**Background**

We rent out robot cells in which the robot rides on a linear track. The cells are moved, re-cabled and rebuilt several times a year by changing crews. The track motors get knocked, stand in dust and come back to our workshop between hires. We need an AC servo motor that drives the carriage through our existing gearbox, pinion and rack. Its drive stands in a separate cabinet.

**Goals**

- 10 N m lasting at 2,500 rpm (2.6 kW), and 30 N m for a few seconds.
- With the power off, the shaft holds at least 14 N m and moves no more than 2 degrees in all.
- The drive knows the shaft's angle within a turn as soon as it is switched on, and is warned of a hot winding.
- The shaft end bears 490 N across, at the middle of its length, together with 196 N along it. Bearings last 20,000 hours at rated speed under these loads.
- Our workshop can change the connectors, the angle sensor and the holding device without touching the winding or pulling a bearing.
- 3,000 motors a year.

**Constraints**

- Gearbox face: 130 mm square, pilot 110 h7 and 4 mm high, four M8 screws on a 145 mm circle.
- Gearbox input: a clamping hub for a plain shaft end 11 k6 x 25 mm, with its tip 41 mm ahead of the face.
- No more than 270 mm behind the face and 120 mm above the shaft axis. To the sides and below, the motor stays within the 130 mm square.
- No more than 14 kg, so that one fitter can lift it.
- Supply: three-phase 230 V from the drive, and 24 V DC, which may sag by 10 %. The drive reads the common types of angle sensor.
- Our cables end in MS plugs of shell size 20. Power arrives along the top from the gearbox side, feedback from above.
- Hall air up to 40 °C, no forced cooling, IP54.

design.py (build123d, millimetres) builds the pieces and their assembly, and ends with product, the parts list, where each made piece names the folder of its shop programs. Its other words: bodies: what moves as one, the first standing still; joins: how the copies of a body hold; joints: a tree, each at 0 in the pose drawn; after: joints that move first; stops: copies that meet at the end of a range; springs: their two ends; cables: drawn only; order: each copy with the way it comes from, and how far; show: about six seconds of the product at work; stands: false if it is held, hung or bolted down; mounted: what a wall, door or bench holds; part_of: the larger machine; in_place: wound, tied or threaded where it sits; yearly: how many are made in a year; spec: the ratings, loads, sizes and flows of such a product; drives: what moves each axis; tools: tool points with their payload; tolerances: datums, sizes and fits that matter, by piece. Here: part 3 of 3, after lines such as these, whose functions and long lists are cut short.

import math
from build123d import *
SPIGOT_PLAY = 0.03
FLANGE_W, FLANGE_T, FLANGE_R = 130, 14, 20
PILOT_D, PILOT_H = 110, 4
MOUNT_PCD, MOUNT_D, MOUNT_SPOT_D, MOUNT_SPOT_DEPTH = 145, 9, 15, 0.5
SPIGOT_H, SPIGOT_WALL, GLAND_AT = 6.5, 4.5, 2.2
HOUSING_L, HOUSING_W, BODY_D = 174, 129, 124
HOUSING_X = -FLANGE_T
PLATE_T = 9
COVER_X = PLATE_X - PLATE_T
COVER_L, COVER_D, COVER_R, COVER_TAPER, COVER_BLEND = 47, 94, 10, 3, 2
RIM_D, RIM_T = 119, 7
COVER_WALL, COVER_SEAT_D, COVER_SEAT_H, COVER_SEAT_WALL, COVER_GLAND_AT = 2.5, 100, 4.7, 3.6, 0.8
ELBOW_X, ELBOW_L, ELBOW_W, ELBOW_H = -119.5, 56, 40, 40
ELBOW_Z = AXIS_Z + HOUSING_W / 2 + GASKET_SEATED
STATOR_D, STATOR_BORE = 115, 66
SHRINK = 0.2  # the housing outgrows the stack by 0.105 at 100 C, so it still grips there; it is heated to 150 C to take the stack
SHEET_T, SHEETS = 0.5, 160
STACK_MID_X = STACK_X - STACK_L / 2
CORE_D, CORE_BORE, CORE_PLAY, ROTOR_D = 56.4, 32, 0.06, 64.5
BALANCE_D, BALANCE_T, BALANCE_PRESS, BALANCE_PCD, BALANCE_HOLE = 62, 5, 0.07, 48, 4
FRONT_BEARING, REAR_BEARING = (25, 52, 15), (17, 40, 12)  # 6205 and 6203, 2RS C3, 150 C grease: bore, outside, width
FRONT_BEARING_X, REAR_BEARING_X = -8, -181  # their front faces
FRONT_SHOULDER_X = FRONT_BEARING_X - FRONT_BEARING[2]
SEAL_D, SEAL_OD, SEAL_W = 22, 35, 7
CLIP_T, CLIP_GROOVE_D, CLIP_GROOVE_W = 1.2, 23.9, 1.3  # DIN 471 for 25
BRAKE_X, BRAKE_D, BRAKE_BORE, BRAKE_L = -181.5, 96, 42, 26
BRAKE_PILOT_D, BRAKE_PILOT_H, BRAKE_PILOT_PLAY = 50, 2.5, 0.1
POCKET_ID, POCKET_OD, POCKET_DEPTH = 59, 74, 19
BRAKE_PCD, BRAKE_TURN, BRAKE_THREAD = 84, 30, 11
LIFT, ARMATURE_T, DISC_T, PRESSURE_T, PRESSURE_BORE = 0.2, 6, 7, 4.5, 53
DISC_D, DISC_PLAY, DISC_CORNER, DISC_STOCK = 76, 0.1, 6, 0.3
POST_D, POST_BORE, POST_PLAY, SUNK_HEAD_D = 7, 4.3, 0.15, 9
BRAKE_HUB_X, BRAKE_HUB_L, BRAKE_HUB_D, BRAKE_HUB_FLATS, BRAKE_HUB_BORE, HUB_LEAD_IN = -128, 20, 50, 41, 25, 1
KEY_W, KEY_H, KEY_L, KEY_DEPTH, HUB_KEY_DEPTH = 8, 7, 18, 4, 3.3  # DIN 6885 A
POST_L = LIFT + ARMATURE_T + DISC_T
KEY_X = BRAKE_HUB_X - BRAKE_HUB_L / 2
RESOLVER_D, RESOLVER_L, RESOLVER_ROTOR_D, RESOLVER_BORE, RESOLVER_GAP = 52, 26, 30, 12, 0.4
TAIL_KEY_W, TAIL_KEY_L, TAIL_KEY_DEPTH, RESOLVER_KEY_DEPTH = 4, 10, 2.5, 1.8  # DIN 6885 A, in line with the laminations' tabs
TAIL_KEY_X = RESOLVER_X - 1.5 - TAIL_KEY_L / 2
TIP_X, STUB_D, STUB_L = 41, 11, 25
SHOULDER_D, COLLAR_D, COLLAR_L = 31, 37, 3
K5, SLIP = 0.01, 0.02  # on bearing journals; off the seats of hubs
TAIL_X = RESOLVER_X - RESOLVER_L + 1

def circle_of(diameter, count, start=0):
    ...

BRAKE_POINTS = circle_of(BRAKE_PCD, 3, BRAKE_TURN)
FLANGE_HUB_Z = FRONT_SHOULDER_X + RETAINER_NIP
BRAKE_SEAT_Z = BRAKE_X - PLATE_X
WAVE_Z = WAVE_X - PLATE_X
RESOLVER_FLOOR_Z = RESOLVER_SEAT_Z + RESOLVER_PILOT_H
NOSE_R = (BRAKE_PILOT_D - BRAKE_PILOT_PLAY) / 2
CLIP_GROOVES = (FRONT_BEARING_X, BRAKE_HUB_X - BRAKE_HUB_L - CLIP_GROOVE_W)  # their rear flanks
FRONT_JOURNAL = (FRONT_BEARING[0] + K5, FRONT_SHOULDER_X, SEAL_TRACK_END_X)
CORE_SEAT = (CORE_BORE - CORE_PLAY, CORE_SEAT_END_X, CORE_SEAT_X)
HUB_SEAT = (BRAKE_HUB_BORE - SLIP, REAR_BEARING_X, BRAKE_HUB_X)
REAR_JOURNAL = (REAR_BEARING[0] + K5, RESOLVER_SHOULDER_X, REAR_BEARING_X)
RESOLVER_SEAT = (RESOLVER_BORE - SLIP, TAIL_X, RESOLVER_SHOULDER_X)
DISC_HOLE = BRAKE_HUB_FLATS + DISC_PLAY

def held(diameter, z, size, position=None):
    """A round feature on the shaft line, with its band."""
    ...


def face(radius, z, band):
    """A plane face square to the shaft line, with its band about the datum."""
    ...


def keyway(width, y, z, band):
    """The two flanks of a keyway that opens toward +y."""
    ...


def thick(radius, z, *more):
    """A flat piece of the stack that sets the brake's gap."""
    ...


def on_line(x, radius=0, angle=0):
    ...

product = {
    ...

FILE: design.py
    "tolerances": {
        "Housing": {
            "general": "ISO 2768-mK", "datums": [[0, BODY_D / 2, 0], [0, STATOR_D / 2, STACK_MID_X - HOUSING_X]],
            "features": [held(STATOR_D, STACK_MID_X - HOUSING_X, "H7"), held(STATOR_D, GLAND_AT - HOUSING_L, "H7", 0.04), {"at": [0, BODY_D / 2, -HOUSING_L], "place": 0.05}],
        },
        "Front flange": {
            "general": "ISO 2768-mK", "datums": [[0, BODY_D / 2, -FLANGE_T], [0, (STATOR_D - SPIGOT_PLAY) / 2, -FLANGE_T - 1]],
            "features": [
                held(STATOR_D - SPIGOT_PLAY, -FLANGE_T - 1, "js7"), held(FRONT_BEARING[1], FRONT_BEARING_X - 5, "H6", 0.02),
                held(PILOT_D, PILOT_H / 2, "h7", 0.05), held(SEAL_OD, 0, "H8", 0.05),
                face(FRONT_BEARING[1] / 2 - 2, FRONT_BEARING_X, 0.03), face(FRONT_BEARING[1] / 2 + 2, FLANGE_HUB_Z, 0.03),
            ],
        },
        "Rear plate": {
            "general": "ISO 2768-mK", "datums": [[0, HOUSING_W / 2 - 1, 0], [0, (STATOR_D - SPIGOT_PLAY) / 2, 1]],
            "features": [
                held(STATOR_D - SPIGOT_PLAY, 1, "js7"), held(REAR_BEARING[1] + SLIP, WAVE_Z + 4, "JS6", 0.02), held(RESOLVER_D, RESOLVER_FLOOR_Z - 1, "H7", 0.05),
                held(2 * NOSE_R, BRAKE_SEAT_Z + 1, "js8", 0.03), held(COVER_SEAT_D - SPIGOT_PLAY, -PLATE_T - COVER_GLAND_AT / 2, "h8"),
                face(REAR_BEARING[1] / 2 - 2, WAVE_Z, 0.05), face(BRAKE_PCD / 2 + 3.5, BRAKE_SEAT_Z, 0.05),
            ],
        },
        "Rear cover": {"general": "ISO 2768-mK", "datums": [[0, RIM_D / 2 - 1, 0]], "features": [held(COVER_SEAT_D, -3, "H8")]},
        "Stator lamination": {"general": "ISO 2768-fH", "datums": [[0, STATOR_BORE / 2 + 8, 0]], "features": [held(STATOR_D + SHRINK, SHEET_T / 2, [-0.04, 0.07])]},
        "Rotor lamination": {"general": "ISO 2768-fH", "datums": [[0, -CORE_D / 2 + 4, 0]], "features": [held(CORE_BORE, SHEET_T / 2, [-0.035, 0.035])]},
        "Shaft": {
            "general": "ISO 2768-mK", "datums": [[0, FRONT_JOURNAL[0] / 2, FRONT_BEARING_X - 5], [0, SHOULDER_D / 2 - 1, FRONT_SHOULDER_X]],
            "features": [
                held(FRONT_JOURNAL[0], FRONT_BEARING_X - 5, "js5"), held(REAR_JOURNAL[0], REAR_BEARING_X - 5, "js5", 0.02),
                held(STUB_D, TIP_X - 5, [0, 0.012], 0.02), {**held(SEAL_D, 0, "h8", 0.02), "ra": 0.4},
                held(CORE_SEAT[0], STACK_MID_X, "js6", 0.02), held(HUB_SEAT[0], KEY_X, "js6", 0.02), held(RESOLVER_SEAT[0], TAIL_X + 5, "js6", 0.02),
                face(CLIP_GROOVE_D / 2 + 0.3, CLIP_GROOVES[0] + CLIP_GROOVE_W, 0.05), face(REAR_BEARING[0] / 2 + 2, REAR_BEARING_X, 0.1),
                face(SHOULDER_D / 2 - 1, BRAKE_HUB_X, 0.03), face(CLIP_GROOVE_D / 2 + 0.3, CLIP_GROOVES[1], 0.03),
                *keyway(KEY_W, BRAKE_HUB_BORE / 2 - 2, KEY_X, 0.02), *keyway(TAIL_KEY_W, RESOLVER_BORE / 2 - 1.5, TAIL_KEY_X, 0.025),
            ],
        },
        "Balance ring": {"general": "ISO 2768-mK", "datums": [[BALANCE_D / 2 - 2, 0, 0]], "features": [held(CORE_SEAT[0] - BALANCE_PRESS, BALANCE_T / 2, "JS7")]},
        "Brake hub": {
            "general": "ISO 2768-mK", "datums": [[0, BRAKE_HUB_BORE / 2 + 3, 0], [0, BRAKE_HUB_BORE / 2, BRAKE_HUB_L / 2]],
            "features": [
                {"at": [0, BRAKE_HUB_BORE / 2, BRAKE_HUB_L / 2], "size": "H7"}, face(BRAKE_HUB_BORE / 2 + 3, BRAKE_HUB_L, 0.03),
                *[{"at": [BRAKE_HUB_BORE / 2 + 2, side * KEY_W / 2, BRAKE_HUB_L / 2], "place": 0.02} for side in (-1, 1)],
                *[{"at": [x, y, BRAKE_HUB_L / 2], "place": 0.02} for x, y in circle_of(BRAKE_HUB_FLATS, 4, 45)],
            ],
        },
        "Brake body": {
            "general": "ISO 2768-mK", "datums": [[0, -POCKET_OD / 2, 0], [BRAKE_PILOT_D / 2, 0, BRAKE_PILOT_H / 2]],
            "features": [
                held(BRAKE_PILOT_D, BRAKE_PILOT_H / 2, "H8"), face(POCKET_OD / 2 + 1, BRAKE_L, 0.05),
                *[{"at": [x, y, BRAKE_L - 2], "position": 0.05} for x, y in BRAKE_POINTS],
            ],
        },
        "Brake spacer": thick((POST_D + POST_BORE) / 4, POST_L, held(POST_D, POST_L / 2, "h8")),
        "Brake armature": thick(DISC_D / 2 - 5, ARMATURE_T, *[{"at": [x, y, ARMATURE_T / 2], "size": "H8", "position": 0.05} for x, y in BRAKE_POINTS]),
        "Friction disc": thick(DISC_D / 2 - 5, DISC_T, *[{"at": [x, y, DISC_T / 2], "place": 0.02} for x, y in circle_of(DISC_HOLE, 4, 45)]),
    },
    "stands": False,
    "mounted": ["Front flange-1"],
    "part_of": "linear track of an industrial robot",
    "spec": {
        "grams": 12000,
        "size": [TIP_X - COVER_X + COVER_L, FLANGE_W, ELBOW_Z + ELBOW_H],
        "volts": 230,
        "watts": 2600,
        "ip": 54,
        "rpm": 2500,
        "mates": [["Front flange-1", f"PCD {MOUNT_PCD}"]],
        "loads": [
            {"on": "Shaft-1", "newtons": 490, "way": [0, 0, -1], "at": on_line(TIP_X - STUB_L / 2)},
            {"on": "Shaft-1", "newtons": 196, "way": [-1, 0, 0], "at": on_line(TIP_X)},
            {"joint": "shaft", "newton_metres": 30},
        ],
    },
}
